Drain and sewer survey firms need to see the inside of pipes that nobody can enter. They need a tethered pipe inspection crawler: a wheeled robot with a steerable camera that one person lowers into a manhole, drives along the pipe and brings back. The pipes are wet, gritty and often part flooded.

The operator looks squarely at joints and laterals and often circles the same joint several times. He judges crack widths from the picture and needs to see behind when reversing. A damaged camera must be exchanged on site without opening the body. If the crawler dies, it is dragged out by its tether.

The existing cable drum supplies 72 V through up to 150 m of 9 mm tether with two 1.5 mm² cores, which also carry the data.

The maker is a small robotics firm with machining, sheet-metal, printing and assembly facilities. It has outside suppliers for castings, mouldings, plating, electronics and catalogue drives.

| Target | Value |
|---|---|
| Yearly volume | 100 |
| Pipe bore | 200 to 3,000 mm |
| Size, parked, camera ahead, with tether plug | at most 750 x 210 x 170 mm |
| Mass | at most 15 kg |
| Speed | 0.4 m/s from 250 mm bore up, 0.25 m/s below |
| Tether pull on damp concrete | at least 80 N |
| Line of sight | to 100° from straight ahead, all round |
| One turn round a joint | at most 10 s |
| Recovery pull, rearward | 1,000 N |
| Lifting by hand | 150 N |
| Peak power at the crawler | 230 W |
| Protection | IP68 |

# The design

**One body for 200 mm and for 3 m**

The smallest pipe sets the body and the largest sets the camera's height. The camera has to swing freely, and its finned rear corner is the part that reaches furthest: √(31² + 58.5² + 33²) = 74 mm from the roll axis. That axis lies 22 mm above the axles.

I first try one set of wheels. With 150 mm wheels, the tyres' outer edges lie 92.5 mm from the centre line at a radius of 70 mm. They need a pipe radius of √(92.5² + 70²) = 116 mm, so a 200 mm pipe is out. With 90 mm wheels the roll axis is only 67 mm above a flat floor, and the head would strike it. So I use both. Six 90 mm wheels stay on, and four 150 mm wheels bolt on outside the front and rear ones from 250 mm bore upward. In a 200 mm pipe the roll axis then lies about 8 mm below the pipe's centre, so the head needs 82 of the 100 mm radius. On large wheels it clears a flat floor by 97 - 74 = 23 mm.

**Six wheels from two motors**

A motor for each wheel would be simple, but the front wheels carry most of the weight, so their motors could hardly be smaller than one for the whole side. Such a 60 W gear motor is 32 mm across and 125 mm long. Two fit side by side under the boards, so six alike would need 375 mm of length, and the bay has 245. I take one motor a side. A 15:30 bevel pair turns the rear axle, and 28-tooth gears with 39-tooth idlers carry the drive forward. All wheels of a side turn together, and the crawler steers by skidding.

Each motor gives 3.1 N m at 127 rpm. After the bevels that is about 5.8 N m at 63 rpm, or π x 0.15 x 63/60 = 0.49 m/s on large wheels and 0.30 m/s on small ones. Two sides push with 2 x 5.8/0.075 = 155 N. At 13 kg and a friction of 0.8 the tyres slip at 102 N, so grip sets the pull. There is no worm in this drive, so a dead crawler can roll out backwards.

The wheel bearings are the tight spot. The large tyre's middle lies 27.5 mm outside the outer bearing's centre, and the two bearings are only 11 mm apart. On a flat floor the outer one therefore carries 38.5/11 = 3.5 times the wheel load and reaches its static 4.05 kN at about 1,150 N. I expect some 720 N in a 50 mm drop, which is still to be tested. Each side's train is built on its own cover, so gears and bearings share one piece. Cover dowels and the motor cradle's dowels bring the bevels into mesh.

**Hull**

Tub, covers, lid and nose are milled from 6061 and nickel-plated. At 100 a year a casting would still need every bore and seal face machined, and it would have to be gas-tight. A stainless hull would bring the crawler to an estimated 20 kg. Only the rear block is stainless: it takes the tow eyes, and its weight behind the rear axle helps against the overhanging camera. Axles are 420 stainless, the wheel drive's gears C45. The tyres are NBR, moulded on their rims, and are the pieces that justify moulds. O-rings seal the housings.

**A camera that never has to unwind**

A cable loop would allow a turn or so and then have to be wound back in the middle of a joint. A capsule slip ring with twelve ways removes that limit. The roll motor gives 0.35 N m at 25 rpm. Through 19:56 teeth that becomes 1.0 N m at 50°/s. The turning parts weigh about 2.6 kg, and an imbalance of 10 mm would take 0.26 N m, which leaves the rest for seal drag. A spring-loaded clutch slips at about 1.4 N m when the camera is forced.

For tilt, a plain spur train would need a brake to hold the head. I use a single-start worm with a lead angle of 4.8°, which holds it without power while friction stays above tan 4.8° x cos 20° = 0.08. Grease and shaking may take it lower, so the hold has to be tried. The spur pair, worm and belt reduce by 24/19 x 24 x 2 = 60.6, so 380 rpm becomes 38°/s and 0.06 N m becomes 3.6 N m before losses. Even at a quarter of that, the head gets the 0.9 N m at which its clutch slips. A head of 0.8 kg hung 30 mm off its axis would need 0.24 N m. The belt runs under the right arm's cover. The head's leads run under the left one, in a flat spiral that takes up the tilt.

The camera is a sealed unit of its own, held by an M96 collar, so it comes off on site with the hull closed. A pin and keyway turn it the right way before the thread, the contacts and the O-rings engage. Only the connector is sealed, in a 26 mm bore. Sealing the 84 mm spigot would give the trapped air (84/26)² = 10 times the area to push back on.

A bought zoom block, four lamps and two parallel lasers 33 mm apart fill the head. The lasers put a scale in the picture; how fine a crack can be judged by it is to be tested. A small camera with two lamps looks out of the rear block.

**Power at the far end of 150 m**

Warm, with plugs and chokes, I take the loop at 4.8 Ω. At 230 W it draws 4.6 A and loses 22 V, so 50 V arrive. The converter accepts 36 to 75 V and gives 24 V. It hangs under the lid, which cools it, beside the power-line modem. A folded tray above the motors carries the drive and control boards and keeps leads out of the gears. Two steel ropes take the tether's pull to the tow eyes, so the plug carries none.

**Assembly and service**

The motor cradle slides into the tub from the side and drops on two dowels, and the tray follows. The finished side covers close the bay, then come the rear block, nose and camera socket. Boards go in through the hatch. Loops in the leads let the lid be laid aside before it is unplugged. Handle and wheels follow, and the camera goes on last, before the tether plug. Hull and camera each have a gas valve for filling and leak checks.

**Against the brief**

- Volume: not shown yet. 100 a year suits machined pieces, with moulds for the tyres only, but the machining hours must still be set against the shop's capacity.
- Bore: 200 mm is met by geometry: only the tyres touch the wall, and the small rims' outer edges come next, at √(68.5² + 69.4²) = 98 of the 100 mm. Light and picture at 3,000 mm are to be tested.
- Size: met, 623 x 185 x 152 mm parked; the camera's collar is the highest point. Tilting the head adds 22 mm of length.
- Mass: to be tested. I design for 13 kg, but my sum of the pieces is 14.6 kg, close to the limit of 15.
- Speed: met at rated load. Even where a pipe wall touches only the tyres' outer edges, 70 and 42.5 mm from the axle, they make 0.46 and 0.28 m/s.
- Pull: to be tested. 102 N needs a friction of 0.8; 80 N still needs 0.63, and slime may not give it.
- Line of sight: met, 110° with endless roll. One turn takes 360/50 = 7.2 s, also met.
- Recovery: not met yet. Each M5 eye carries 500/14.2 = 35 MPa in a straight pull, but the ropes converge on the tether and so bend it as well: some 150 N across, 14.5 mm out, adds up to 290 MPa, beyond soft A4's yield of 210. Thicker eyes or more nearly parallel ropes are needed. Two jammed large wheels would load their outer bearings with 1.75 kN each. The ropes and their grip on the tether need a proof load.
- Lifting: to be tested as an assembly. The bow's crossbar sees at most 71 MPa at 150 N, and its pivots lie about 7 mm from the estimated centre of mass.
- Power: to be tested; my sum is 221 W when every motor is at its limit. With 3.6 A for each wheel motor and about 1.2 A for the rest, the crawler would take 8.4 x 24 = 202 W, or some 224 W ahead of a converter of 90% efficiency. Roll and tilt motors at their own current limits add about 8 W, which would make 232 W, 2 W too many. So the drive board limits each wheel motor to 3.4 A, for (2 x 3.4 + 1.2) x 24/0.9 + 8 = 221 W. That costs some peak torque, but grip still sets the pull.
- IP68: to be tested, once the buyer has named the depth and time.

Two weaknesses of the long camera stay open. About 78% of the weight rests on the front wheels, so the crawler can dip and touch its bezel when it backs down a 25 mm step, unless the tether holds its tail. The camera must become shorter or lighter, as the mass leaves only 0.4 kg for ballast. A sideways knock on the bezel also loads the front roll bearing 7.9-fold, so about 370 N may already mark its races. The roll bearings must stand further apart or be stronger.

design.py (build123d, millimetres) builds the pieces and their assembly, and ends with product, the parts list, where each made piece names the folder of its shop programs. Its other words: bodies: what moves as one, the first standing still; joins: how the copies of a body hold; joints: a tree, each at 0 in the pose drawn; stops: copies that meet at the end of a range; couples: gears, screws, belts and cables; rolls: how it runs on the floor; cables: drawn only; order: each copy with the way it comes from, and how far; show: about six seconds of the product at work; along: threaded on before the wire is fixed; yearly: how many are made in a year; spec: the ratings, loads, sizes and flows of such a product; drives: what moves each axis; tools: tool points with their payload; tolerances: datums, sizes and fits that matter, by piece. Part 1 of 4:

FILE: design.py
"""Pipe inspection crawler: six driven axles, four add-on wheels, and a camera that rolls and tilts on the nose."""

import math
from collections import defaultdict

from build123d import *


# ---------------------------------------------------------------- standards
PITCH = {2: 0.4, 2.5: 0.45, 3: 0.5, 4: 0.7, 5: 0.8, 6: 1, 8: 1.25}  # ISO metric coarse
CLEAR = {2: 2.4, 2.5: 2.9, 3: 3.4, 4: 4.5, 5: 5.5, 6: 6.6}  # ISO 273, medium
SUNK = 2.24  # head of an ISO 10642 screw, in diameters
LEAD_IN = 0.5  # chamfer on seats, spigots and shaft ends
PRESS, BEARING_PRESS, GLUE = 0.02, 0.01, 0.06  # the hole for a dowel or a bearing (N7) is this much smaller; play of a glued seat
GROOVE = {1.5: (2, 1.15), 2: (2.7, 1.5)}  # O-ring cord: width and depth of its groove
GLASS_PLAY, GLASS_RING_AT, RETAINER_T, RETAINER_SLOT, RETAINER_GRIP = 0.1, 1.2, 0.6, 0.7, 0.5  # a window lies in an O-ring, under a retaining ring
WHEEL_HEXAGON, GEAR_HEXAGON, HEXAGON_PLAY = 10, 12, 0.1  # across flats, on the two ends of an axle
BEARINGS = {16004: (20, 42, 8), 16003: (17, 35, 8), 6902: (15, 28, 7), 6900: (10, 22, 6), 6805: (25, 37, 7), 6801: (12, 21, 5), 686: (6, 13, 5)}  # bore, outside, width

# ---------------------------------------------------------------- chassis: x to the rear, from the centre of the middle axle
AXLE_PITCH = 99
AXLES = (-AXLE_PITCH, 0, AXLE_PITCH)
TYRE_D, SMALL_TYRE_D = 150, 90
BODY_HALF, TUB_HALF, TUB_END = 46, 40.5, 132.5
TOP, SHOULDER, TOP_BLEND = 63, 50.5, 10
BOTTOM = -33.5
CHIN = 18  # the lower front edge is cut back this far
STEP_X, STEP_Z = -121, 40.5  # the nose block lies in this step of the tub
FLOOR, CEILING, BAY_END, BAY_CORNER, BAY_SLANT = -23.5, 40.5, 122.5, 14, 26.5  # gear bay, through from side to side
SIDE_SCREWS = [*[(x, FLOOR - 6) for x in (-107, -66, -22, 25, 72, 116)], *[(x, CEILING + 6) for x in (-96, -40, 20, 80, 116)], (-128.5, 8), (128.5, 8), (-117, 28)]
SIDE_DOWELS, SIDE_DOWEL_DEEP = [(-128.5, -8), (128.5, 24)], 7
DOWEL_SLOT = (4.4, 4.1)  # the rear dowel locates a cover beside its bevel gears; the front one only clocks it, in a slot of the tub
LID_FRONT, LID_REAR, LID_SEAT, LID_SCREW_SEAT, LID_END_SCREW = -109, 72, 55.5, 58.5, 5
LID_MIDDLE = (LID_FRONT + LID_REAR) / 2
LID_SCREWS = [*[(LID_MIDDLE + 57 * k, s * 32.5) for k in (-1.5, -0.5, 0.5, 1.5) for s in (-1, 1)], (LID_FRONT + LID_END_SCREW, 0), (LID_REAR - LID_END_SCREW, 0)]
HATCH = (156, 51, 8.5)  # length, width and corner radius of the opening under the lid
HATCH_BOTTOM = CEILING - 2  # its front wall runs out through the bay's sloping roof
REAR_LENGTH, REAR_WALL, REAR_ROOM, REAR_ROOM_Z = 25, 9, (52, 62, 8.5), 17
REAR_END = TUB_END + REAR_LENGTH
BLOCK_GRIP, CHANNEL, BLOCK_SEAM = 6, 8.5, 0.6  # end blocks: thickness under their screws, width of the screws' channels, and chamfer along their seams
REAR_SCREWS = [((y, 57), 90) for y in (-26, 0, 26)] + [((s * 36, z), 90 - s * 90) for s in (-1, 1) for z in (38, -12)] + [((y, -27.5), 270) for y in (-16, 16)]  # (y, z), and the way the channel opens
REAR_EYE_Z, REAR_LAMP_Y, REAR_BOARD_Y, REAR_BOARD_Z, TETHER_Z = 36, 18, 10, 6, 2  # rear camera, its lamps, and the tether socket
VALVE_AT, TOW_EYES, EYE_AT = (20, 19), [(-33, -25), (33, -25)], 10
CAMERA_Z = 22
NOSE_FRONT, NOSE_BOTTOM, BRIDGE_X, HORN_TIP, HORN_Y, HORN_Z, HORN_BEVEL = -164, -3, -131, -162, 27, 49.3, 3
NOSE_JOINT = 0.2  # the block bears on the tub's nose, and stands this far over the step
NOSE_TOP_SCREWS, NOSE_SIDE_SCREWS = [(-16, 57), (16, 57)], [(-36, 45), (36, 45)]
NOSE_LOW_SCREWS, NOSE_BORE, NOSE_PASSAGE = [(-28, 3), (28, 3)], 30, 18
CHEEK_R, CHEEK_HIGH, CHEEK_REAR, CHEEK_SCREW_X, CHEEK_DOWEL_X = 59.5, 37, -128, -148, -158  # cheeks and socket are rounded about the camera's axis
SOCKET_SCREWS = [(y, z) for y in (-53.5, 53.5) for z in (-14.5, 14.5)]  # from the camera's axis

# wheel drive
MODULE, AXLE_TEETH, IDLER_TEETH, GEAR_IN, GEAR_WIDTH, GEAR_RECESS = 1.5, 28, 39, 33, 7, 3.5
IDLER_Z = math.sqrt((MODULE * (AXLE_TEETH + IDLER_TEETH) / 2) ** 2 - (AXLE_PITCH / 2) ** 2)
IDLERS = (-AXLE_PITCH / 2, AXLE_PITCH / 2)
IDLER_PIN_D, IDLER_SEAT_D, IDLER_PIN_SUNK, IDLER_BUSH_D, IDLER_HEAD = 10, 8, 7, 14, 1.5
INNER_BEARING, OUTER_BEARING, AXLE_BEARING_SPAN, BOSS_D, BOSS_Y = 16003, 16004, 11, 48, 65  # static ratings 3.25 and 4.05 kN, reached at 1150 N on a large wheel
(INNER_D, INNER_BORE, AXLE_BEARING_W), (OUTER_D, OUTER_BORE, _) = BEARINGS[INNER_BEARING], BEARINGS[OUTER_BEARING]
INNER_SEAT_D, OUTER_SEAT_D, OUTER_BEARING_Y = INNER_BORE - BEARING_PRESS, OUTER_BORE - BEARING_PRESS, TUB_HALF + AXLE_BEARING_SPAN
AXLE_COLLAR_D, AXLE_SEAL_W = 22, 5  # the collar is the seal's land and the wheel's shoulder
CLIP_Y, CLIP_SLOT, CLIP_GROOVE_D = TUB_HALF + AXLE_BEARING_W, 1.6, 37  # DIN 472 35 x 1.5
PINION_TEETH, CROWN_TEETH, BEVEL_FACE, CROWN_BORE, CROWN_Y = 15, 30, 7.5, 10, 25.75
MOTOR_Y, MOTOR_FACE, MOTOR_D, MOTOR_CAN_D, GEARBOX_LENGTH, MOTOR_LENGTH, MOTOR_PILOT, MOTOR_PCD = 16.25, 50, 32, 30, 43, 125, 20, 26
MOTOR_FLANGE_T, MOTOR_FLANGE_HALF, BULKHEAD_REAR, CRADLE_HALF, PINION_BEARING = 5.5, 17.5, 74, 32.5, 6902  # the bulkhead holds two for each bevel pinion
PINION_SHANK_D, PINION_BORE, PINION_BEARING_W = BEARINGS[PINION_BEARING]
PINION_SEAT_D, PINION_LIP_D = PINION_BORE - BEARING_PRESS, 24
BULKHEAD_FRONT, PINION_BEARING_X = MOTOR_FACE + MOTOR_FLANGE_T, BULKHEAD_REAR - 2 * PINION_BEARING_W
MOTOR_FLANGE_SCREWS, MOTOR_FLANGE_DOWELS = [(y, z) for y in (-29, 29) for z in (-14, 14)], [(0, -13), (0, 13)]
BULKHEAD_SCREWS, BULKHEAD_DOWELS, DOWEL_SUNK = [(67.5, y) for y in (-27, 0, 27)], [(54, y) for y in (-13, 13)], 7
DOWEL_POSITION = 0.015  # the cradle's dowels stand two and two in round holes, which are held this true
SADDLE_X, SADDLE_T = -36, 8
TRAY_Z, TRAY_T, TRAY_ENDS, TRAY_HALF, TRAY_CORNER = 24, 2, (-94.5, 109.5), 32, 6  # a trough that keeps boards and leads from the gears
TRAY_GAP, TRAY_NOTCH, GROMMET_T = 0.4, (18, 8, 4), 1  # the gap under the roof and at the corners is thinner than any lead; width, depth and radius of the rear wall's notch
TRAY_HIGH, TRAY_FLOOR_END, TRAY_FLOOR_HALF = CEILING - TRAY_GAP - TRAY_Z, TRAY_ENDS[1] - 2 * TRAY_T, TRAY_HALF - 2 * TRAY_T
TRAY_SCREWS, STANDOFF_D, STANDOFF_LENGTH = [(53, -8), (53, 8), (SADDLE_X, 0)], 4.2, 6

# boards and modules of the body
BOARD_T, BOARD_Z = 1.6, TRAY_Z + STANDOFF_LENGTH
DRIVE_BOARD, DRIVE_BOARD_X = (84, 48), 13
CONTROL_BOARD, CONTROL_BOARD_X = (58, 48), -63
REAR_BOARD = (48, 19)
LINE_BOARD, LINE_BOARD_Z, LINE_BOARD_HOLES, LINE_PADS = (36, 48), 6, [(-14, -20), (-14, 20), (14, -20)], [(-14.5, -3), (-14.5, 3)]  # behind the tether socket, its x upward
MODULE_HIGH, MODULE_INSET = 12.7, 5.4  # quarter brick: holes 47.2 x 26.2
ABOVE, BELOW = (0, 0, 1), (0, 0, -1)
SOCKETS = {  # the mouth of each socket on its board, and the way that it looks
    "Line board": {"converter": ((12, 0), ABOVE), "modem": ((12, 15), ABOVE)},
    "Drive board": {"supply": ((32, 0), ABOVE), "left motor": ((32, -11), ABOVE), "right motor": ((32, 11), ABOVE), "control": ((-38, 0), ABOVE)},
    "Control board": {"drive": ((25.5, 0), ABOVE), "camera": ((-24.5, 0), ABOVE), "left encoder": ((-24.5, -11.5), ABOVE), "right encoder": ((-24.5, 11.5), ABOVE),
                      "modem": ((0, -20.5), ABOVE), "rear lamps": ((0, 20.5), ABOVE)},
    "Camera board": {"slip ring": ((-13, -27), ABOVE), "tilt motor": ((1, 17), ABOVE), "head": ((-14, 19), ABOVE), "head video": ((-11, 27), ABOVE), "slip ring video": ((-20, 25), ABOVE)},
    "Lamp board": {"supply": ((-20, -22), BELOW)},
    "Rear lamp board": {"control": ((18.5, 0), BELOW)},
}
CONVERTER, CONVERTER_X, MODEM, MODEM_X = (58, 37), 8, (50, 37), -58
MODULE_SOCKET, CONVERTER_SOCKETS, MODEM_SOCKETS = (10, 5.5, 4.5), (10,), (2.6, 7.4)  # on both flanks, this far under the lid, with their mouths to the rear

# wheels
DISC_Y, DISC_D, DISC_FLAT_D, DISC_EDGE, DISC_T, PILOT_D, PILOT_HIGH = 65.5, 74, 44, 3, 7, 20, 4
DISC_SCREW_R, DISC_SCREW_SEAT, DISC_SCREW_START, WHEEL_BOLT_R = 31, 3.8, 15, 19
SMALL_Y, SMALL_WIDE, SMALL_RIM_D, SMALL_LUGS = 50, 18.5, 78, 24
RIM_D, RIM_DISH_D, RIM_BED_D, RIM_WIDE, RIM_WEB, RIM_LIP, LUGS = 114, 103, 108, 20, 3, 2, 40
TYRE_WIDE = 19

# handle
PIVOT_X, PIVOT_Z, HANDLE_Y, HANDLE_T, HANDLE_EYE = -62, 42, 50, 4, 7
PIVOT_Y, SLEEVE_D, SLEEVE_LENGTH = HANDLE_Y - 0.2, 8, 4.5
HANDLE_RISE, HANDLE_LINE, HANDLE_BAR = 5, 11.65, 8  # slope of the folded bow, and its height over the pivot, square to that slope
HANDLE_SCREWS, HANDLE_KNEE = (69, 80, 91), 19  # along the bow, from the pivot
BOW_D, BOW_HALF, BOW_BEND, BOW_START, BOW_END, BOW_FLAT = 8, 47.5, 36, 63, 159, 34
HANDLE_SWING, STOP_D, STOP_R = 102, 8, 17  # a lug on each side cover stops it

# ---------------------------------------------------------------- roll joint: distances forward from the nose block's face
SOCKET_T, SOCKET_LENGTH, SOCKET_SPIGOT, SOCKET_RING = 5, 31, 21, -14.5
COLLAR_THREAD, COLLAR_PITCH, THREAD_AT = 96, 1.5, 22
COLLAR_AT, COLLAR_D, COLLAR_LENGTH, FLUTES, FLUTE_W, FLUTE_DEPTH = 10, 110, 37, 16, 11.5, 3.2
FLUTE_CORNER = 4.2  # radius of the cutter that reaches along the flutes
RING_AT, RING_D, RING_LENGTH, NECK_D, RING_SEAT_D = 47.5, 89, 16, 83, 81
HOUSING_AT, HOUSING_D, HOUSING_FLANGE_D, HOUSING_FLANGE_END, HOUSING_END, HOUSING_ROOM_D = 6, 84, 93, 38, 63, 78
# The camera goes in in this order: key pin 14.5 before it is home, collar's thread 9.5, contacts 5.5, O-rings 5
KEY_PIN_AT, KEY_PIN_D, KEY_PIN_R, KEYWAY_FLARE = 18.5, 4, 40.4, 3
PLUG_BORE, PLUG_FLOOR, PLUG_LAND_AT, PLUG_RINGS = 26, -12, -3.8, (-1.2, 1.9)  # only the connector's room is sealed: its air pushes back with 110 N, under 2 N m on the collar
VENT_D, VENT_R = 4, 39  # the socket's large bore breathes and drains through a hole at the top and one at the bottom
INDEX_D, INDEX_DEEP = 2, 0.4  # a dot on top of the socket and of the ring shows where the key lies
ROLL_FLOOR, ROLL_PLATE_T, BACK_PLATE_T, POST_R, POST_LENGTH = 23.5, 2.5, 5, 31, 10
SPINDLE_D, ROLL_BEARING_D, ROLL_BEARING_W, ROLL_BEARINGS = 25, 37, 7, (ROLL_FLOOR, 47)  # two 6805
ROLL_SEAL = (30, 40, 6)
ROLL_MODULE, ROLL_TEETH, ROLL_PINION_TEETH, ROLL_GEAR_AT, ROLL_GEAR_W, CLUTCH_D = 0.8, 56, 19, 15.5, 5, 22
ROLL_MOTOR_R = ROLL_MODULE * (ROLL_TEETH + ROLL_PINION_TEETH) / 2
SMALL_MOTOR_D, SMALL_MOTOR_PILOT, SMALL_MOTOR_HOLES, ROLL_MOTOR_LENGTH, TILT_MOTOR_LENGTH = 16, 6, 11.5, 36, 40
SMALL_SHAFT_D, SMALL_SHAFT_LENGTH, SMALL_SHAFT_FLAT = 3, 12, 1  # the flat lies this far from the axis
SLIP_RING_D, SLIP_RING_AT, SLIP_RING_LENGTH, ROTOR_D, ROTOR_BUSH_AT, ROTOR_BUSH_T, SPINDLE_BORE = 12.5, 1, 21, 6, 23, 4, 14
ROLL_SENSOR_R, ROLL_SENSOR_ANGLE, SENSOR_HOLES = 24, 60, 11

# ---------------------------------------------------------------- fork and head: x to the rear, from the tilt axis
TILT_X, ROLL, TILT, TILT_RANGE = -346, -7, -18, 110
BASE_FRONT, BASE_REAR, BASE_D, BASE_FLAT_X, BASE_FLAT_Z = 70, 118, 104, 99, 39.5
FORK_AT = NOSE_FRONT - TILT_X - BASE_REAR  # the base's rear face, forward from the nose block
ARM_IN, ARM_OUT, ARM_HALF, COVER_R = 38, 47.5, 37.5, 61.5
COVER_SCREWS, COVER_SEAT = [*[(x, z) for x in (3, 52, 107) for z in (-33, 33)], (-32, 0), (111, 0)], 49.3
TONGUE_END, TONGUE_HALF, TONGUE_SCREWS = 104, 28, [(x, z) for x in (79, 95) for z in (-20.3, 20.3)]
ARM_SEAL_R, ARM_SEAL_END, COVER_ROOM_END = 25.7, 101.7, 98.5
COVER_ROOM = [(-6, 23.5, 54), (-21, 18.5, 56.6), (-17, 11, 58)]  # in steps under the crown: front end, half height and floor
EDGE, SEAM = 1, 0.5  # chamfers round the fork's rear edge, and along its seams
CAVITY_FLOOR, CAVITY_D, CAVITY_HALF, FLANGE_D, FLANGE_T, SPIGOT_LENGTH = 76.5, 78, 32, 80, 7.5, 4.2
FLANGE_WEB, FLANGE_RIM_R, FLANGE_SCREWS = 6, 31.5, [(BASE_REAR - FLANGE_T / 2, z) for z in (-16, 16)]  # from the sides, under the arm covers
BELT_PITCH, BELT_W, BELT_TEETH, BIG_PULLEY, SMALL_PULLEY, BELT_Y, PULLEY_W, PULLEY_FLANGE = 3, 6, 84, 32, 16, 49, 7.2, 0.8  # HTD 3M
SMALL_PULLEY_Y, MAGNET_Y = BELT_Y - 0.2, 48.9
LARGE_PULLEY_Y = SMALL_PULLEY_Y - PULLEY_FLANGE  # the belt runs between the large pulley's flange, toward the arm, and the small one's, toward the cover
ROLLER_BEARING, ECCENTRIC_AT, ECCENTRIC_THROW, ECCENTRIC_ANGLE, ECCENTRIC_HEAD = 6900, (60, -6), 2, 182, (12, 1.2)  # on the belt's back; it tightens belts from 251 to 253.2 long
CROSS_X, CROSS_Z = 87.8, 8
WORM_MODULE, WORM_D, WORM_WHEEL_TEETH, WORM_Y, WORM_WHEEL_W, WORM_LENGTH = 0.8, 9.6, 24, 17.2, 6, 10
WORM_ANGLE = math.degrees(math.asin(WORM_MODULE / WORM_D))
WORM_LEAD = math.pi * WORM_MODULE / math.cos(math.radians(WORM_ANGLE))
WORM_WHEEL_D = WORM_LEAD * WORM_WHEEL_TEETH / math.pi
WORM_X = CROSS_X + (WORM_D + WORM_WHEEL_D) / 2
SPUR_TEETH, SPUR_Z = 24, -15  # a spur pair joins the motor to the worm, which has its own two bearings
TILT_MOTOR_Y = WORM_Y - ROLL_MODULE * (SPUR_TEETH + ROLL_PINION_TEETH) / 2
TILT_MOTOR_Z, BRACKET_T, BRACKET_HALF, BRACKET_TOP, BRACKET_SCREWS = -7, 2.5, 8, 24.5, [(82, -6), (94, -6)]
WORM_BEARINGS, WORM_CLIP_SLOT, WORM_CLIP_GROOVE_D = (TILT_MOTOR_Z, 17), 1.1, 13.6  # two 686, and DIN 472 13 x 1
CAMERA_BOARD_SCREWS, SPACER = [(-14, -7), (12, -20), (0, 24)], 3
TRUNNION_D, TRUNNION_FLANGE_D, TRUNNION_Y, TRUNNION_SCREW_R, TILT_BEARING_D, TILT_BEARING_W = 12, 26, 34.5, 9.8, 21, 5  # 6801
STOP_PIN_D, STOP_PIN_R, STOP_PIN_ANGLE, TILT_SENSOR_R, TILT_SENSOR_ANGLE = 4, 26, 105, 17, 28
HEAD_R, HEAD_HALF, HEAD_FACE, HEAD_FLANGE_END, HEAD_REAR = 53, 36, -15, 1, 60
FIN_HALF, FIN_TOP, FINS, FIN_T, FIN_DEPTH = 31, 33, 7, 3.2, 5
HEAD_ROOM_HALF, HEAD_ROOM_HIGH, HEAD_ROOM_R, CARRIER_X, CARRIER_T = 26.5, 25, 44, -9, 4
BEZEL_T, BEZEL_SEAT, WINDOW_D, WINDOW_SUNK, LAMP_D, WINDOW_T, WINDOW_BEVEL, LAMP_BEVEL = 16, 3, 45, 7, 15, 3, 1.5, 1
BEZEL_RELIEF = 4.5  # room for the lamp board's parts
LENS_BORE, LENS_HIGH, LENS_GAP = 10, 6.8, 0.5  # a lens stands this far over the board of each LED
LAMPS = [(y, z) for y in (-18, 18) for z in (-35, 35)]
BEZEL_SCREWS = [(sy * y, sz * z) for y, z in ((11.5, 48.2), (32.3, 37.3), (32.3, 16.3)) for sy in (-1, 1) for sz in (-1, 1)]
CARRIER_SCREWS, ZOOM_SCREWS, LASERS = [(0, -36), (0, 36)], [(y, z) for y in (-10, 10) for z in (-15, 15)], [(-16.5, 0), (16.5, 0)]

X, Y, Z = Vector(1, 0, 0), Vector(0, 1, 0), Vector(0, 0, 1)
UP, DOWN = (Align.CENTER, Align.CENTER, Align.MIN), (Align.CENTER, Align.CENTER, Align.MAX)


# ---------------------------------------------------------------- features
def polar(r, angle):
    return r * math.cos(math.radians(angle)), r * math.sin(math.radians(angle))


def circle_of(r, count, start=0):
    return [polar(r, start + 360 * k / count) for k in range(count)]


def corners(size, inset, x=0):
    """Four mounting holes, inset from the corners of a rectangle about (x, 0)."""
    return [(x + sx * (size[0] / 2 - inset), sy * (size[1] / 2 - inset)) for sx in (-1, 1) for sy in (-1, 1)]


def facing(point, normal, across=None):
    return Location(Plane(origin=point, z_dir=normal, x_dir=across))


def on_x(x, way, points):
    """Places (y, z) on a face at x that looks along way * X; on_y takes (x, z), on_z (x, y)."""
    return [facing((x, y, z), way * X, Y) for y, z in points]


def on_y(y, way, points):
    return [facing((x, y, z), way * Y, X) for x, z in points]


def on_z(z, way, points):
    return [facing((x, y, z), way * Z, X) for x, y in points]


def shifted(spots, by):
    return [spot * Pos(Z=by) for spot in spots]


def side_plane(y):
    """Sketch plane at y, with x and z as its axes."""
    return Plane.XZ.offset(-y)


def bore(places, d, depth):
    with Locations(*places):
        Cylinder(d / 2, depth, align=DOWN, mode=Mode.SUBTRACT)


def cone(places, d, depth):
    """A countersink of 90 degrees, d across at the face."""
    with Locations(*places):
        Cone(d / 2 - depth, d / 2, depth, align=DOWN, mode=Mode.SUBTRACT)


def seat(places, d, depth):
    """A bore that something fits, with its lead-in."""
    bore(places, d, depth)
    cone(places, d + 2 * LEAD_IN, LEAD_IN + 0.1)


def tapped(places, d, depth):
    """A thread, and its core hole two pitches further."""
    bore(places, d, depth)
    bore(places, d - PITCH[d], depth + 2 * PITCH[d])


def countersunk(places, d, depth):
    bore(places, CLEAR[d], depth)
    cone(places, SUNK * d, (SUNK - 1) * d / 2)


def window_grooves(d, thick):
    """The grooves round a window, for its O-ring and its retaining ring: (diameter, from, to) above its ledge."""
    width, depth = GROOVE[1.5]
    return [(d - GLASS_PLAY + 2 * depth, GLASS_RING_AT - width / 2, GLASS_RING_AT + width / 2), (d + 2 * RETAINER_GRIP, thick, thick + RETAINER_SLOT)]


def window_seat(places, d, depth, thick):
    seat(places, d, depth)
    for groove, low, high in window_grooves(d, thick):
        bore(shifted(places, high - depth), groove, high - low)


def profile(*points):
    """Half section of a turned piece, as (radius, z)."""
    with BuildSketch(Plane.XZ) as sketch:
        Polygon(*points, align=None)
    return sketch.sketch


def shaft_end(d, z, way, c=LEAD_IN):
    """Two points of a profile, the chamfer on a diameter d that ends at z toward way; they run from face to mantle at a low end, from mantle to face at a high one."""
    return [(d / 2 - c, z), (d / 2, z - way * c)][::-way]


def mouth(d, z, way, c=LEAD_IN):
    """The same for a bore."""
    return [(d / 2, z - way * c), (d / 2 + c, z)][::-way]


def shaft_groove(d, z, cord=1.5):
    width, depth = GROOVE[cord]
    return [(d / 2, z - width / 2), (d / 2 - depth, z - width / 2), (d / 2 - depth, z + width / 2), (d / 2, z + width / 2)]


def seal_groove(path, plane, way, cord=1.5):
    """An O-ring's groove along a flat outline, cut into the face that looks toward way."""
    width, depth = GROOVE[cord]
    band = Face(path.offset_2d(width / 2), [path.offset_2d(-width / 2)])
    extrude(plane * band, amount=depth, dir=-way, mode=Mode.SUBTRACT)


def rounded(length, width, radius, at=(0, 0)):
    with BuildSketch() as sketch:
        with Locations(at):
            RectangleRounded(length, width, radius)
    return sketch.face()


def clipped_disc(radius, half, corner=0):
    """A circle with two flats, half to each side."""
    with BuildSketch() as sketch:
        Circle(radius)
        Rectangle(2 * half, 3 * radius, mode=Mode.INTERSECT)
        if corner:
            fillet([v for v in sketch.vertices() if abs(v.Y) > 1], corner)
    return sketch.face()


def hexagon(across_flats):
    with BuildSketch() as sketch:
        RegularPolygon(across_flats / 2, 6, major_radius=False)
    return sketch.face()


def flank(module, teeth, backlash):
    """Root, lowest involute point, middle and tip of a flank, as (radius, degrees from the tooth's middle)."""
    pitch, involute = module * teeth / 2, lambda a: math.tan(a) - a
    base, root, tip = pitch * math.cos(math.radians(20)), pitch - 1.25 * module, pitch + module
    half = (math.pi * module - 2 * backlash) / (4 * pitch) + involute(math.radians(20))
    low = max(base, pitch - module)
    at = lambda r: (r, math.degrees(half - involute(math.acos(base / r))))
    return [(root, at(max(base, root))[1]), at(low), at((low + tip) / 2), at(tip)]


def gear_outline(module, teeth, backlash):
    """Involute teeth of 20 degrees, the first on +x."""
    side, edges = flank(module, teeth, backlash), []
    for k in range(teeth):
        up, down, following = ([polar(r, 360 * n / teeth + way * a) for r, a in side] for n, way in ((k, -1), (k, 1), (k + 1, -1)))
        edges += [Edge.make_line(*up[:2]), Edge.make_three_point_arc(*up[1:]), Edge.make_line(up[3], down[3])]
        edges += [Edge.make_three_point_arc(*down[:0:-1]), Edge.make_line(down[1], down[0]), Edge.make_line(down[0], following[0])]
    return Face(Wire(edges))


# ---------------------------------------------------------------- body
def body_section():
    with BuildSketch() as sketch:
        crown = BODY_HALF - (TOP - SHOULDER)
        Polygon((-BODY_HALF, BOTTOM), (BODY_HALF, BOTTOM), (BODY_HALF, SHOULDER), (crown, TOP), (-crown, TOP), (-BODY_HALF, SHOULDER), align=None)
        fillet(sketch.vertices().group_by(Axis.Y)[-1], TOP_BLEND)
    return sketch.face()


def body_length(x0, x1):
    extrude(Plane.YZ.offset(x0) * body_section(), amount=x1 - x0, dir=X)


def cut_chin(body):
    chamfer(body.edges().filter_by(Axis.Y).group_by(Axis.X)[0].sort_by(Axis.Z)[0], CHIN)


def slab(x, y, z, mode):
    """A box between two values on each axis."""
    with Locations((min(x), min(y), min(z))):
        Box(*[abs(b - a) for a, b in (x, y, z)], align=Align.MIN, mode=mode)


ALL = (-500, 500)


def gear_bay():
    with BuildSketch() as sketch:
        Polygon((-BAY_END, FLOOR), (BAY_END, FLOOR), (BAY_END, CEILING), (BAY_SLANT - BAY_END, CEILING), (-BAY_END, CEILING - BAY_SLANT), align=None)
        fillet(sketch.vertices(), BAY_CORNER)
    return sketch.face()


def side_seal_path():
    return gear_bay().outer_wire().offset_2d(2)


def lid_seal_path():
    return rounded(*HATCH, (LID_MIDDLE, 0)).outer_wire().offset_2d(2.6)


def rear_seal_path():
    return rounded(*REAR_ROOM, (0, REAR_ROOM_Z)).outer_wire().offset_2d(2.2)


NOSE_SEAL_D = 26
FLOOR_SCREWS, FLOOR_SCREW_SEAT = [*BULKHEAD_SCREWS, (SADDLE_X, 0)], 5.2


def make_tub():
    with BuildPart() as tub:
        body_length(-TUB_END, TUB_END)
        slab(ALL, (-TUB_HALF, TUB_HALF), ALL, Mode.INTERSECT)
        cut_chin(tub)
        slab((ALL[0], STEP_X), ALL, (STEP_Z, TOP), Mode.SUBTRACT)
        slab((LID_FRONT, LID_REAR), ALL, (LID_SEAT, TOP), Mode.SUBTRACT)
        extrude(side_plane(0) * gear_bay(), amount=TUB_HALF, both=True, mode=Mode.SUBTRACT)
        for s in (-1, 1):
            seal_groove(side_seal_path(), side_plane(s * TUB_HALF), s * Y)
            tapped(on_y(s * TUB_HALF, s, SIDE_SCREWS), 3, 7.5)
            bore(on_y(s * TUB_HALF, s, SIDE_DOWELS[1:]), 4, SIDE_DOWEL_DEEP)
            with BuildSketch(side_plane(s * TUB_HALF)):
                with Locations(SIDE_DOWELS[0]):
                    SlotOverall(*DOWEL_SLOT)
            extrude(amount=SIDE_DOWEL_DEEP, dir=-s * Y, mode=Mode.SUBTRACT)
        # hatch
        extrude(Plane.XY.offset(HATCH_BOTTOM) * rounded(*HATCH, (LID_MIDDLE, 0)), amount=TOP, mode=Mode.SUBTRACT)
        seal_groove(lid_seal_path(), Plane.XY.offset(LID_SEAT), Z, 2)
        tapped(on_z(LID_SEAT, 1, LID_SCREWS), 3, 6)
        # rear face
        extrude(Plane.YZ.offset(TUB_END) * rounded(*REAR_ROOM, (0, REAR_ROOM_Z)), amount=24, dir=-X, mode=Mode.SUBTRACT)
        seal_groove(rear_seal_path(), Plane.YZ.offset(TUB_END), X)
        tapped(on_x(TUB_END, 1, [at for at, _ in REAR_SCREWS]), 4, 7.1)
        # nose
        bore(on_x(-TUB_END, -1, [(0, CAMERA_Z)]), NOSE_PASSAGE, 29)
        seal_groove(Wire.make_circle(NOSE_SEAL_D / 2).moved(Pos(0, CAMERA_Z)), Plane.YZ.offset(-TUB_END), -X)
        tapped(on_x(-TUB_END, -1, NOSE_LOW_SCREWS) + on_x(STEP_X, -1, NOSE_TOP_SCREWS + NOSE_SIDE_SCREWS), 4, 7.1)
        # the motor cradle stands on two blind dowels, and is screwed from below on bonded seals
        bore(on_z(BOTTOM, -1, FLOOR_SCREWS), CLEAR[4], FLOOR - BOTTOM)
        bore(on_z(BOTTOM, -1, FLOOR_SCREWS), 8.5, FLOOR_SCREW_SEAT)
        bore(on_z(FLOOR, 1, BULKHEAD_DOWELS), 3 - PRESS, DOWEL_SUNK)
    return tub.part


def handle_neck():
    """Slope of the handle's neck, from pivot to knee, against the bow."""
    return math.degrees(math.atan2(HANDLE_LINE, HANDLE_KNEE))


STOP_AT = Vector(PIVOT_X, PIVOT_Z) + Vector(polar(STOP_R, HANDLE_RISE + handle_neck() + HANDLE_SWING + math.degrees(math.asin((HANDLE_BAR + STOP_D) / 2 / STOP_R))))


def side_cover(s):
    """The cover on side s (-1 is the left) carries that side's whole gear train. A boss's step takes a push on the wheel, its circlip a pull."""
    axles, idlers, pivot = [(x, 0) for x in AXLES], [(x, IDLER_Z) for x in IDLERS], [(PIVOT_X, PIVOT_Z)]
    with BuildPart() as cover:
        body_length(-TUB_END, TUB_END)
        slab(ALL, (s * TUB_HALF, s * BODY_HALF), (BOTTOM, LID_SEAT), Mode.INTERSECT)
        cut_chin(cover)
        extrude(side_plane(0) * rounded(40, 40, 1.5, (STEP_X - 20, STEP_Z + 20)), amount=BODY_HALF, both=True, mode=Mode.SUBTRACT)
        for points, d, y in ((axles, BOSS_D, BOSS_Y), (idlers, 18, SMALL_Y - 1), (pivot, 12, PIVOT_Y), ([(STOP_AT.X, STOP_AT.Y)], STOP_D, HANDLE_Y + HANDLE_T)):
            with Locations(*on_y(s * BODY_HALF, s, points)):
                Cylinder(d / 2, y - BODY_HALF, align=UP)
        seat(on_y(s * BOSS_Y, s, axles), OUTER_SEAT_D, BOSS_Y - OUTER_BEARING_Y)
        seat(on_y(s * TUB_HALF, -s, axles), INNER_SEAT_D, AXLE_BEARING_SPAN)
        bore(on_y(s * (CLIP_Y + CLIP_SLOT), s, axles), CLIP_GROOVE_D, CLIP_SLOT)
        seat(on_y(s * TUB_HALF, -s, idlers), IDLER_SEAT_D, IDLER_PIN_SUNK)
        tapped(on_y(s * PIVOT_Y, s, pivot), 5, 6)
        countersunk(on_y(s * BODY_HALF, s, SIDE_SCREWS), 3, BODY_HALF - TUB_HALF)
        bore(on_y(s * TUB_HALF, -s, SIDE_DOWELS), 4 - PRESS, BODY_HALF - TUB_HALF)  # outside the seal
    return cover.part


def make_left_cover():
    return side_cover(-1)


def make_right_cover():
    return side_cover(1)


LID_MODULE_SCREWS = corners(CONVERTER, MODULE_INSET, CONVERTER_X) + corners(MODEM, MODULE_INSET, MODEM_X)


def make_lid():
    with BuildPart() as lid:
        body_length(LID_FRONT + 0.2, LID_REAR - 0.2)
        slab(ALL, (-TUB_HALF, TUB_HALF), (LID_SEAT, TOP), Mode.INTERSECT)
        bore(on_z(TOP, 1, LID_SCREWS), CLEAR[3], TOP - LID_SEAT)
        bore(on_z(TOP, 1, LID_SCREWS), 6.5, TOP - LID_SCREW_SEAT)
        with BuildSketch(Plane.XY.offset(LID_SCREW_SEAT)):  # the seats of the two middle screws are open to the ends
            with Locations((LID_FRONT, 0), (LID_REAR, 0)):
                SlotCenterToCenter(2 * LID_END_SCREW, 6.5)
        extrude(amount=TOP, mode=Mode.SUBTRACT)
        tapped(on_z(LID_SEAT, -1, LID_MODULE_SCREWS), 3, 4.5)  # converter and modem give their heat to the lid
    return lid.part


def make_nose_block():
    with BuildPart() as block:
        body_length(HORN_TIP, STEP_X)
        chamfer(block.edges().group_by(Axis.X)[0], HORN_BEVEL)
        chamfer(block.edges().group_by(Axis.X)[-1], BLOCK_SEAM)
        slab(ALL, ALL, (BOTTOM, STEP_Z + NOSE_JOINT), Mode.SUBTRACT)
        extrude(Plane.YZ.offset(HORN_TIP) * rounded(2 * HORN_Y, TOP, 4.2, (0, STEP_Z + NOSE_JOINT + TOP / 2)), amount=BRIDGE_X - HORN_TIP, dir=X, mode=Mode.SUBTRACT)
        with BuildSketch(Plane.YZ.offset(HORN_TIP)):
            with Locations(*[(y + math.copysign(10, y), (STEP_Z + NOSE_JOINT + HORN_Z) / 2) for y, _ in NOSE_SIDE_SCREWS]):
                SlotCenterToCenter(20, HORN_Z - STEP_Z - NOSE_JOINT)
            with Locations(*[(y, z + 10) for y, z in NOSE_TOP_SCREWS]):  # the bridge's channels are open to the top
                SlotCenterToCenter(20, CHANNEL, rotation=90)
        extrude(amount=STEP_X - BLOCK_GRIP - HORN_TIP, mode=Mode.SUBTRACT)
        with BuildSketch(side_plane(0)):
            Polygon((BRIDGE_X, TOP - 4), (BRIDGE_X + 4, TOP), (BRIDGE_X, TOP), align=None)
        extrude(amount=HORN_Y, both=True, mode=Mode.SUBTRACT)
        with BuildSketch(side_plane(0)):  # clears the corner of the tub's step
            Polygon((STEP_X - 1, STEP_Z + NOSE_JOINT), (STEP_X, STEP_Z + NOSE_JOINT), (STEP_X, STEP_Z + NOSE_JOINT + 1), align=None)
        extrude(amount=BODY_HALF, both=True, mode=Mode.SUBTRACT)
        slab((NOSE_FRONT, -TUB_END), (-BODY_HALF, BODY_HALF), (NOSE_BOTTOM, STEP_Z + NOSE_JOINT), Mode.ADD)
        seat(on_x(NOSE_FRONT, -1, [(0, CAMERA_Z)]), NOSE_BORE, 26)
        bore(on_x(NOSE_FRONT, -1, [(0, CAMERA_Z)]), NOSE_PASSAGE, -TUB_END - NOSE_FRONT)
        bore(on_x(STEP_X, 1, NOSE_TOP_SCREWS + NOSE_SIDE_SCREWS) + on_x(-TUB_END, 1, NOSE_LOW_SCREWS), CLEAR[4], BLOCK_GRIP)
        bore(on_x(-TUB_END - BLOCK_GRIP, 1, NOSE_LOW_SCREWS), 8, 30)
        for s in (-1, 1):
            tapped(on_y(s * BODY_HALF, s, [(CHEEK_SCREW_X, CAMERA_Z)]), 5, 11)
            bore(on_y(s * BODY_HALF, s, [(CHEEK_DOWEL_X, CAMERA_Z)]), 4 - PRESS, 6)
    return block.part


CHEEK_SCREW_SEAT, CHEEK_EDGE = 52.3, 1
CHEEK_CORNER_Y = math.sqrt(CHEEK_R ** 2 - (CHEEK_HIGH / 2) ** 2)


def cheek(s):
    with BuildPart() as block:
        with BuildSketch(Plane.XY.offset(CAMERA_Z)):  # the crown, with the chamfer on its front edge
            Polygon((NOSE_FRONT, 0), (CHEEK_REAR, 0), (CHEEK_REAR, CHEEK_R), (NOSE_FRONT + CHEEK_EDGE, CHEEK_R), (NOSE_FRONT, CHEEK_R - CHEEK_EDGE), align=None)
        revolve(axis=Axis((0, 0, CAMERA_Z), X))
        with BuildSketch(Plane.YZ.offset(NOSE_FRONT)):  # its flanks, with the chamfers along it
            side = [(BODY_HALF, CHEEK_HIGH / 2), (CHEEK_CORNER_Y - CHEEK_EDGE, CHEEK_HIGH / 2), (CHEEK_CORNER_Y - CHEEK_EDGE + 5, CHEEK_HIGH / 2 - 5)]
            Polygon(*[(s * y, CAMERA_Z + way * z) for way in (1, -1) for y, z in side[::way]][::-s], align=None)
        extrude(amount=CHEEK_REAR - NOSE_FRONT, dir=X, mode=Mode.INTERSECT)
        bore(on_y(s * CHEEK_R, s, [(-AXLE_PITCH, 0)]), SMALL_TYRE_D + 4, CHEEK_R)  # clears the small front tyre
        bore(on_y(s * CHEEK_R, s, [(CHEEK_SCREW_X, CAMERA_Z)]), CLEAR[5], CHEEK_R - BODY_HALF)
        bore(on_y(s * CHEEK_R, s, [(CHEEK_SCREW_X, CAMERA_Z)]), 9, CHEEK_R - CHEEK_SCREW_SEAT)
        bore(on_y(s * BODY_HALF, -s, [(CHEEK_DOWEL_X, CAMERA_Z)]), 4, 7)
        tapped(on_x(NOSE_FRONT, -1, [(y, CAMERA_Z + z) for y, z in SOCKET_SCREWS if y * s > 0]), 4, 8.5)
    return block.part


def make_left_cheek():
    return cheek(-1)


def make_right_cheek():
    return cheek(1)


REAR_LAMPS = [(-REAR_LAMP_Y, REAR_EYE_Z), (REAR_LAMP_Y, REAR_EYE_Z)]
REAR_WINDOWS = [((0, REAR_EYE_Z), 16, 12), *[(at, 13, LENS_BORE) for at in REAR_LAMPS]]  # place, glass, opening
REAR_BOARD_SCREWS, GLASS_T, GLASS_SUNK = [(-REAR_BOARD_Y, REAR_EYE_Z + REAR_BOARD_Z), (REAR_BOARD_Y, REAR_EYE_Z - REAR_BOARD_Z)], 3, 4.6
LINE_POSTS = [(y, LINE_BOARD_Z + z) for z, y in LINE_BOARD_HOLES]


def make_rear_block():
    with BuildPart() as block:
        body_length(TUB_END, REAR_END)
        chamfer(block.edges().group_by(Axis.X)[0] + block.edges().group_by(Axis.X)[-1], BLOCK_SEAM)
        extrude(Plane.YZ.offset(TUB_END) * rounded(*REAR_ROOM, (0, REAR_ROOM_Z)), amount=REAR_LENGTH - REAR_WALL, dir=X, mode=Mode.SUBTRACT)
        with BuildSketch(Plane.YZ.offset(TUB_END + BLOCK_GRIP)):
            for at, way in REAR_SCREWS:
                with Locations(Pos(at) * Rot(Z=way) * Pos(10, 0)):
                    SlotCenterToCenter(20, CHANNEL)
        extrude(amount=REAR_LENGTH, mode=Mode.SUBTRACT)
        bore(on_x(TUB_END, -1, [at for at, _ in REAR_SCREWS]), CLEAR[4], BLOCK_GRIP)
        for at, glass, opening in REAR_WINDOWS:
            window_seat(on_x(REAR_END, 1, [at]), glass, GLASS_SUNK, GLASS_T)
            bore(on_x(REAR_END, 1, [at]), opening, REAR_WALL)
        bore(on_x(REAR_END, 1, [(0, TETHER_Z)]), 24, REAR_WALL)  # M24 x 1.5 of the tether socket
        bore(on_x(REAR_END, 1, [VALVE_AT]), 8, REAR_WALL)  # M8 of the fill valve
        tapped(on_x(REAR_END, 1, TOW_EYES), 5, 11.5)
        tapped(on_x(REAR_END - REAR_WALL, -1, REAR_BOARD_SCREWS), 2.5, 4.1)
        tapped(on_x(REAR_END - REAR_WALL, -1, LINE_POSTS), 3, 6.5)
    return block.part


MOTOR_SCREWS = [(s * MOTOR_Y + y, z) for s in (-1, 1) for y, z in circle_of(MOTOR_PCD / 2, 4, 45)]
MOTOR_AXES = [(-MOTOR_Y, 0), (MOTOR_Y, 0)]


def make_bulkhead():
    with BuildPart() as bulkhead:
        slab((BULKHEAD_FRONT, BULKHEAD_REAR), (-CRADLE_HALF, CRADLE_HALF), (FLOOR, TRAY_Z), Mode.ADD)
        for z in ((FLOOR, -MOTOR_FLANGE_HALF - 0.2), (MOTOR_FLANGE_HALF + 0.2, TRAY_Z)):  # foot, and a ledge that brings the tray's screws under the hatch
            slab((MOTOR_FACE, BULKHEAD_FRONT), (-CRADLE_HALF, CRADLE_HALF), z, Mode.ADD)
        seat(on_x(BULKHEAD_REAR, 1, MOTOR_AXES), PINION_SEAT_D, BULKHEAD_REAR - PINION_BEARING_X)
        bore(on_x(BULKHEAD_REAR, 1, MOTOR_AXES), PINION_LIP_D, BULKHEAD_REAR - BULKHEAD_FRONT)  # the lip that is left takes the bevel's thrust
        tapped(on_x(BULKHEAD_FRONT, -1, MOTOR_FLANGE_SCREWS), 3, 7.5)
        bore(on_x(BULKHEAD_FRONT, -1, MOTOR_FLANGE_DOWELS), 3 - PRESS, 5)
        tapped(on_z(FLOOR, -1, BULKHEAD_SCREWS), 4, 7.1)
        bore(on_z(FLOOR, -1, BULKHEAD_DOWELS), 3, 4)
        bore(on_z(TRAY_Z, 1, TRAY_SCREWS[:2]), 3, TRAY_Z - MOTOR_FLANGE_HALF)
    return bulkhead.part


def make_motor_flange():
    with BuildPart() as flange:
        extrude(Plane.YZ.offset(MOTOR_FACE) * rounded(2 * CRADLE_HALF, 2 * MOTOR_FLANGE_HALF, 2), amount=MOTOR_FLANGE_T, dir=X)
        seat(on_x(MOTOR_FACE, -1, MOTOR_AXES), MOTOR_PILOT, MOTOR_FLANGE_T)
        countersunk(on_x(BULKHEAD_FRONT, 1, MOTOR_SCREWS), 3, MOTOR_FLANGE_T)
        bore(on_x(MOTOR_FACE, -1, MOTOR_FLANGE_SCREWS), CLEAR[3], MOTOR_FLANGE_T)
        bore(on_x(MOTOR_FACE, -1, MOTOR_FLANGE_DOWELS), 3, MOTOR_FLANGE_T)
    return flange.part

def make_saddle():
    with BuildPart() as saddle:
        slab((SADDLE_X - SADDLE_T / 2, SADDLE_X + SADDLE_T / 2), (-CRADLE_HALF, CRADLE_HALF), (FLOOR, TRAY_Z), Mode.ADD)
        bore(on_x(SADDLE_X + SADDLE_T / 2, 1, MOTOR_AXES), MOTOR_CAN_D + 0.3, SADDLE_T)
        tapped(on_z(FLOOR, -1, [(SADDLE_X, 0)]), 4, 9.5)
        tapped(on_z(TRAY_Z, 1, [(SADDLE_X, 0)]), 3, 6)
    return saddle.part


BOARD_POSTS = corners(DRIVE_BOARD, 4, DRIVE_BOARD_X) + corners(CONTROL_BOARD, 4, CONTROL_BOARD_X)


def tray_sides(flat, half):
    """The tray along its length, half wide to each side; from flat on, past their bends, its walls reach on to the rear wall."""
    front, rear = TRAY_ENDS
    side = [(front, half - TRAY_CORNER), (front + TRAY_CORNER, half), (rear, half), (rear, flat), (TRAY_FLOOR_END, flat)]
    with BuildSketch() as sketch:
        Polygon(*side, *[(x, -y) for x, y in side[::-1]], align=None)
    return sketch.face()


def tray_notch(top, by=0):
    """The notch in a wall that ends at top, that much smaller all round."""
    wide, deep, radius = TRAY_NOTCH
    return rounded(wide - 2 * by, 2 * (deep - by), radius - by, (0, top))


def tray_rear_wall(bend, flat, top):
    """Across the tray: it is bent between bend and flat, and beyond that reaches on to the side walls."""
    wide = TRAY_HALF - TRAY_T - TRAY_GAP
    side = [(TRAY_FLOOR_HALF, bend), (TRAY_FLOOR_HALF, flat), (wide, flat), (wide, top)]
    with BuildSketch() as sketch:
        Polygon(*side, *[(-y, z) for y, z in side[::-1]], align=None)
        add(tray_notch(top), mode=Mode.SUBTRACT)
    return sketch.face()


def tray_openings():
    with BuildSketch() as sketch:
        with Locations((CONTROL_BOARD_X, 0), (DRIVE_BOARD_X, 0)):
            RectangleRounded(36, 28, 4)
    return sketch.sketch


def channel(half):
    """Section of the tray's floor between two walls, bent to a radius of one thickness."""
    with BuildSketch() as sketch:
        RectangleRounded(2 * half, 3 * TRAY_HIGH, 2 * TRAY_T, align=(Align.CENTER, Align.MIN))
        with Locations((0, TRAY_T)):
            RectangleRounded(2 * (half - TRAY_T), 3 * TRAY_HIGH, TRAY_T, align=(Align.CENTER, Align.MIN), mode=Mode.SUBTRACT)
    return sketch.face()


def make_tray():
    with BuildPart() as rear:
        extrude(side_plane(0) * Pos(TRAY_FLOOR_END - TRAY_FLOOR_HALF, 0) * channel(TRAY_HALF), amount=TRAY_HALF, both=True)
        extrude(Plane.YZ.offset(TRAY_FLOOR_END) * tray_rear_wall(0, 2 * TRAY_T, TRAY_HIGH), amount=2 * TRAY_T, dir=X, mode=Mode.INTERSECT)
    with BuildPart() as tray:
        extrude(Plane.YZ.offset(TRAY_ENDS[0]) * channel(TRAY_HALF), amount=TRAY_ENDS[1] - TRAY_ENDS[0], dir=X)
        extrude(side_plane(0) * tray_sides(2 * TRAY_T, TRAY_HIGH), amount=2 * TRAY_HALF, both=True, mode=Mode.INTERSECT)
        add(rear.part)
        extrude(tray_openings(), amount=TRAY_T, mode=Mode.SUBTRACT)
        bore(on_z(TRAY_T, 1, BOARD_POSTS), STANDOFF_D, TRAY_T)  # self-clinching standoffs M3
        bore(on_z(TRAY_T, 1, TRAY_SCREWS), CLEAR[3], TRAY_T)
    return tray.part


def plain_board(size, holes, d):
    with BuildPart() as board:
        with BuildSketch():
            RectangleRounded(*size, 3)
            for at, hole in [(at, d) for at in holes] + ([((0, 0), 13)] if size == REAR_BOARD else []):
                with Locations(at):
                    Circle(hole / 2, mode=Mode.SUBTRACT)
        extrude(amount=BOARD_T)
    return board.part


def make_line_board():
    with BuildPart() as board:
        add(plain_board(LINE_BOARD, LINE_BOARD_HOLES, 3.2))
        bore(on_z(0, -1, LINE_PADS), 1.7, BOARD_T)  # the tether socket's two cores are soldered in
    return board.part


def make_drive_board():
    return plain_board(DRIVE_BOARD, corners(DRIVE_BOARD, 4), 3.2)


def make_control_board():
    return plain_board(CONTROL_BOARD, corners(CONTROL_BOARD, 4), 3.2)


REAR_BOARD_HOLES = [(y, z - REAR_EYE_Z) for y, z in REAR_BOARD_SCREWS]


def make_rear_lamp_board():
    return plain_board(REAR_BOARD, REAR_BOARD_HOLES, 2.7)


PLUG_SHELL_AT, PLUG_SHELL_D, PLUG_SHELL_LENGTH, PLUG_D, GUARD_D, GUARD_SUNK, PLUG_SCREW_AT = 179, 34, 36, 20, 13, 8, 9


def make_plug_shell():
    end = PLUG_SHELL_LENGTH
    with BuildPart() as shell:
        revolve(profile(*mouth(PLUG_D, 0, -1), *shaft_end(PLUG_SHELL_D, 0, -1, 1), (PLUG_SHELL_D / 2, 21), (9, end), (GUARD_D / 2, end), (GUARD_D / 2, end - GUARD_SUNK),
                        (5, end - GUARD_SUNK), (5, 18), (PLUG_D / 2, 18)), Axis.Z)
        for s in (-1, 1):
            bore(on_x(s * PLUG_SHELL_D / 2, s, [(0, PLUG_SCREW_AT)]), 4, PLUG_SHELL_D / 2)
    return shell.part


# ---------------------------------------------------------------- gear train and wheels: z runs outward, from the inner bearing's face for the axles
AXLE_GEAR_SEAT, AXLE_WHEEL_SEAT = (GEAR_IN + GEAR_RECESS + 0.3 - TUB_HALF, 0.3), (DISC_Y - TUB_HALF, DISC_Y - TUB_HALF + DISC_T + PILOT_HIGH - 0.5)
AXLE_COLLAR_AT, CROWN_SEAT, KEY = AXLE_BEARING_SPAN + AXLE_BEARING_W, CROWN_Y + 0.3 - TUB_HALF, (3, 3, 10)  # DIN 6885 A 3 x 3 x 10
KEY_SUNK, KEYWAY_DEEP = 1.8, 1.4  # in the shaft and in the hub


def axle(start):
    """An axle from z = start: hexagons for gear and wheel, two journals, and the collar that the seal runs on."""
    (gear_end, wheel_end), crown = (1.14 * flats for flats in (GEAR_HEXAGON, WHEEL_HEXAGON)), CROWN_BORE - 0.08
    inner = [*shaft_end(crown, start, -1), (crown / 2, AXLE_GEAR_SEAT[0])] if start < AXLE_GEAR_SEAT[0] else []
    with BuildPart() as shaft:
        revolve(profile((0, start), *inner, *shaft_end(gear_end, AXLE_GEAR_SEAT[0], -1), (gear_end / 2, AXLE_GEAR_SEAT[1]), *shaft_end(INNER_D, AXLE_GEAR_SEAT[1], -1), (INNER_D / 2, AXLE_BEARING_W),
                        *shaft_end(OUTER_D, AXLE_BEARING_W, -1), (OUTER_D / 2, AXLE_COLLAR_AT), (AXLE_COLLAR_D / 2, AXLE_COLLAR_AT), (AXLE_COLLAR_D / 2, AXLE_WHEEL_SEAT[0] - 1),
                        (AXLE_COLLAR_D / 2 - 0.3, AXLE_WHEEL_SEAT[0]), (wheel_end / 2, AXLE_WHEEL_SEAT[0]), *shaft_end(wheel_end, AXLE_WHEEL_SEAT[1], 1), (0, AXLE_WHEEL_SEAT[1])), Axis.Z)
        for (z0, z1), flats in ((AXLE_GEAR_SEAT, GEAR_HEXAGON), (AXLE_WHEEL_SEAT, WHEEL_HEXAGON)):
            extrude(Pos(Z=z0) * (Face(Wire.make_circle(flats)) - hexagon(flats - HEXAGON_PLAY)), amount=z1 - z0, dir=Z, mode=Mode.SUBTRACT)
        tapped(on_z(AXLE_WHEEL_SEAT[1], 1, [(0, 0)]), 6, 11.5)
        tapped(on_z(start, -1, [(0, 0)]), *((4, 8) if start < AXLE_GEAR_SEAT[0] else (5, 8)))
        if start < AXLE_GEAR_SEAT[0]:
            with BuildSketch(Plane.YZ.offset(CROWN_BORE / 2 - KEY_SUNK)):
                with Locations((0, start + KEY[2] / 2 - 2)):
                    SlotOverall(KEY[2] + 4.4, KEY[0], rotation=90)
            extrude(amount=KEY[1], mode=Mode.SUBTRACT)
    return shaft.part


def make_stub_axle():
    return axle(AXLE_GEAR_SEAT[0])


def make_drive_axle():
    return axle(CROWN_SEAT)


BACKLASH, GEAR_HUB_D, BEVEL_HUB_D = 0.08, 21, 18


def make_axle_gear():
    with BuildPart() as gear:
        extrude(gear_outline(MODULE, AXLE_TEETH, BACKLASH), amount=GEAR_WIDTH, dir=Z)
        Cylinder(GEAR_HUB_D / 2, TUB_HALF - GEAR_IN, align=UP)
        bore(on_z(0, -1, [(0, 0)]), BEVEL_HUB_D + 1, GEAR_RECESS)
        extrude(hexagon(GEAR_HEXAGON), amount=TUB_HALF - GEAR_IN, mode=Mode.SUBTRACT)
    return gear.part


def make_idler():
    with BuildPart() as gear:
        extrude(gear_outline(MODULE, IDLER_TEETH, BACKLASH), amount=GEAR_WIDTH, dir=Z)
        bore(on_z(0, -1, [(0, 0)]), IDLER_BUSH_D, GEAR_WIDTH)
        bore(on_z(0, -1, [(0, 0)]), 17, IDLER_HEAD)
        bore(on_z(0, -1, circle_of(17.5, 6)), 11, GEAR_WIDTH)
    return gear.part


def make_idler_pin():
    head, fit, end = IDLER_HEAD - 0.1, TUB_HALF - GEAR_IN, TUB_HALF - GEAR_IN + IDLER_PIN_SUNK - 0.3
    with BuildPart() as pin:  # runs with 0.04 of play in its bush; the thinner end is pressed into the cover up to the shoulder
        revolve(profile((0, 0), *shaft_end(16, 0, -1, 0.3), (8, head), (IDLER_PIN_D / 2 - 0.02, head), (IDLER_PIN_D / 2 - 0.02, fit), (IDLER_SEAT_D / 2 + 0.015, fit),
                        *shaft_end(IDLER_SEAT_D + 0.03, end, 1), (0, end)), Axis.Z)
        tapped(on_z(0, -1, [(0, 0)]), 4, 5)  # for a puller
    return pin.part


DISC_SCREWS, WHEEL_BOLTS = circle_of(DISC_SCREW_R, 6, DISC_SCREW_START), circle_of(WHEEL_BOLT_R, 5)


def make_wheel_disc():
    with BuildPart() as disc:
        revolve(profile((0, 0), *shaft_end(DISC_D - 0.06, 0, -1), (DISC_D / 2 - 0.03, DISC_EDGE), (DISC_FLAT_D / 2, DISC_T), (PILOT_D / 2 - 0.03, DISC_T),
                        *shaft_end(PILOT_D - 0.06, DISC_T + PILOT_HIGH, 1), (0, DISC_T + PILOT_HIGH)), Axis.Z)
        extrude(hexagon(WHEEL_HEXAGON), amount=DISC_T + PILOT_HIGH, mode=Mode.SUBTRACT)
        bore(on_z(DISC_T, 1, WHEEL_BOLTS), 5, DISC_T)
        bore(on_z(DISC_T, 1, DISC_SCREWS), CLEAR[3], DISC_T)
        bore(on_z(DISC_T, 1, DISC_SCREWS), 6.5, DISC_T - DISC_SCREW_SEAT)
    return disc.part


def small_rim_bed():
    r = SMALL_RIM_D / 2
    return [(r, 0), (r, 2), (r - 1, 3), (r - 1, 12), (r, 13), (r, SMALL_WIDE)]


def make_small_rim():
    floor = DISC_Y - SMALL_Y
    with BuildPart() as rim:
        revolve(profile((35.5, 0), *small_rim_bed(), (DISC_D / 2, SMALL_WIDE), (DISC_D / 2, floor), (28, floor), (28, floor - 6), (35.5, floor - 6)), Axis.Z)
        bore(on_z(floor, 1, DISC_SCREWS), 3, 6)
    return rim.part


def rim_bed():
    r, bed = RIM_D / 2, RIM_BED_D / 2
    return [(r, RIM_WIDE - TYRE_WIDE), (r, RIM_WEB), (bed, RIM_WEB + 3), (bed, RIM_WIDE - RIM_LIP - 3), (r, RIM_WIDE - RIM_LIP), (r, RIM_WIDE)]


def make_dished_rim():
    with BuildPart() as rim:
        revolve(profile(*mouth(PILOT_D, 0, -1), (DISC_FLAT_D / 2 + 3, 0), (DISC_FLAT_D / 2 + 5, RIM_WIDE - TYRE_WIDE), *rim_bed(), *mouth(RIM_DISH_D, RIM_WIDE, 1, 1.5),
                        (RIM_DISH_D / 2, RIM_WEB + 1), (RIM_DISH_D / 2 - 1, RIM_WEB), (PILOT_D / 2, RIM_WEB)), Axis.Z)
        bore(on_z(RIM_WEB, 1, WHEEL_BOLTS), CLEAR[5], RIM_WEB)
    return rim.part


def tyre(bed, d, shoulder, lugs, groove):
    """Rubber moulded on a rim's bed: a flat crown between two slanted shoulders (across, deep), and cross grooves (wide, deep)."""
    z0, z1, r = bed[0][1], bed[-1][1], d / 2
    with BuildPart() as rubber:
        revolve(profile(*bed[::-1], (r - shoulder[1], z0), (r, z0 + shoulder[0]), (r, z1 - shoulder[0]), (r - shoulder[1], z1)), Axis.Z)
        with BuildSketch():
            with PolarLocations(r, lugs, 180 / lugs):
                RectangleRounded(2 * groove[1], groove[0], 1.8)
        extrude(amount=z1, mode=Mode.SUBTRACT)
    return rubber.part


def make_large_tyre():
    return tyre(rim_bed(), TYRE_D, (6, 5), LUGS, (5.4, 8))


def make_small_tyre():
    return tyre(small_rim_bed(), SMALL_TYRE_D, (3.5, 2.5), SMALL_LUGS, (4.5, 3.5))


# ---------------------------------------------------------------- handle: x along the bow, from the pivot
def make_handle_arm():
    with BuildPart() as arm:
        with BuildSketch() as sketch:
            with BuildLine() as middle:
                FilletPolyline((0, 0), (HANDLE_KNEE, HANDLE_LINE), (HANDLE_SCREWS[-1] + 2, HANDLE_LINE), radius=16)
            add(Face(middle.wire().offset_2d(HANDLE_BAR / 2)))
            Circle(HANDLE_EYE)
            fillet([v for v in sketch.vertices() if abs(math.hypot(v.X, v.Y) - HANDLE_EYE) < 0.01 and abs(v.Y) > 0.01], 2)
            Circle(SLEEVE_D / 2 + 0.1, mode=Mode.SUBTRACT)
            with Locations(*[(x, HANDLE_LINE) for x in HANDLE_SCREWS]):
                Circle(CLEAR[3] / 2, mode=Mode.SUBTRACT)
        extrude(amount=HANDLE_T, dir=Z)
    return arm.part


def round_bow():
    with BuildPart() as bow:
        with BuildLine():
            FilletPolyline((BOW_START, -BOW_HALF), (BOW_END, -BOW_HALF), (BOW_END, BOW_HALF), (BOW_START, BOW_HALF), radius=BOW_BEND)
        with BuildSketch(Plane.YZ.offset(BOW_START)):
            with Locations((-BOW_HALF, 0)):
                Circle(BOW_D / 2)
        sweep()
    return bow.part
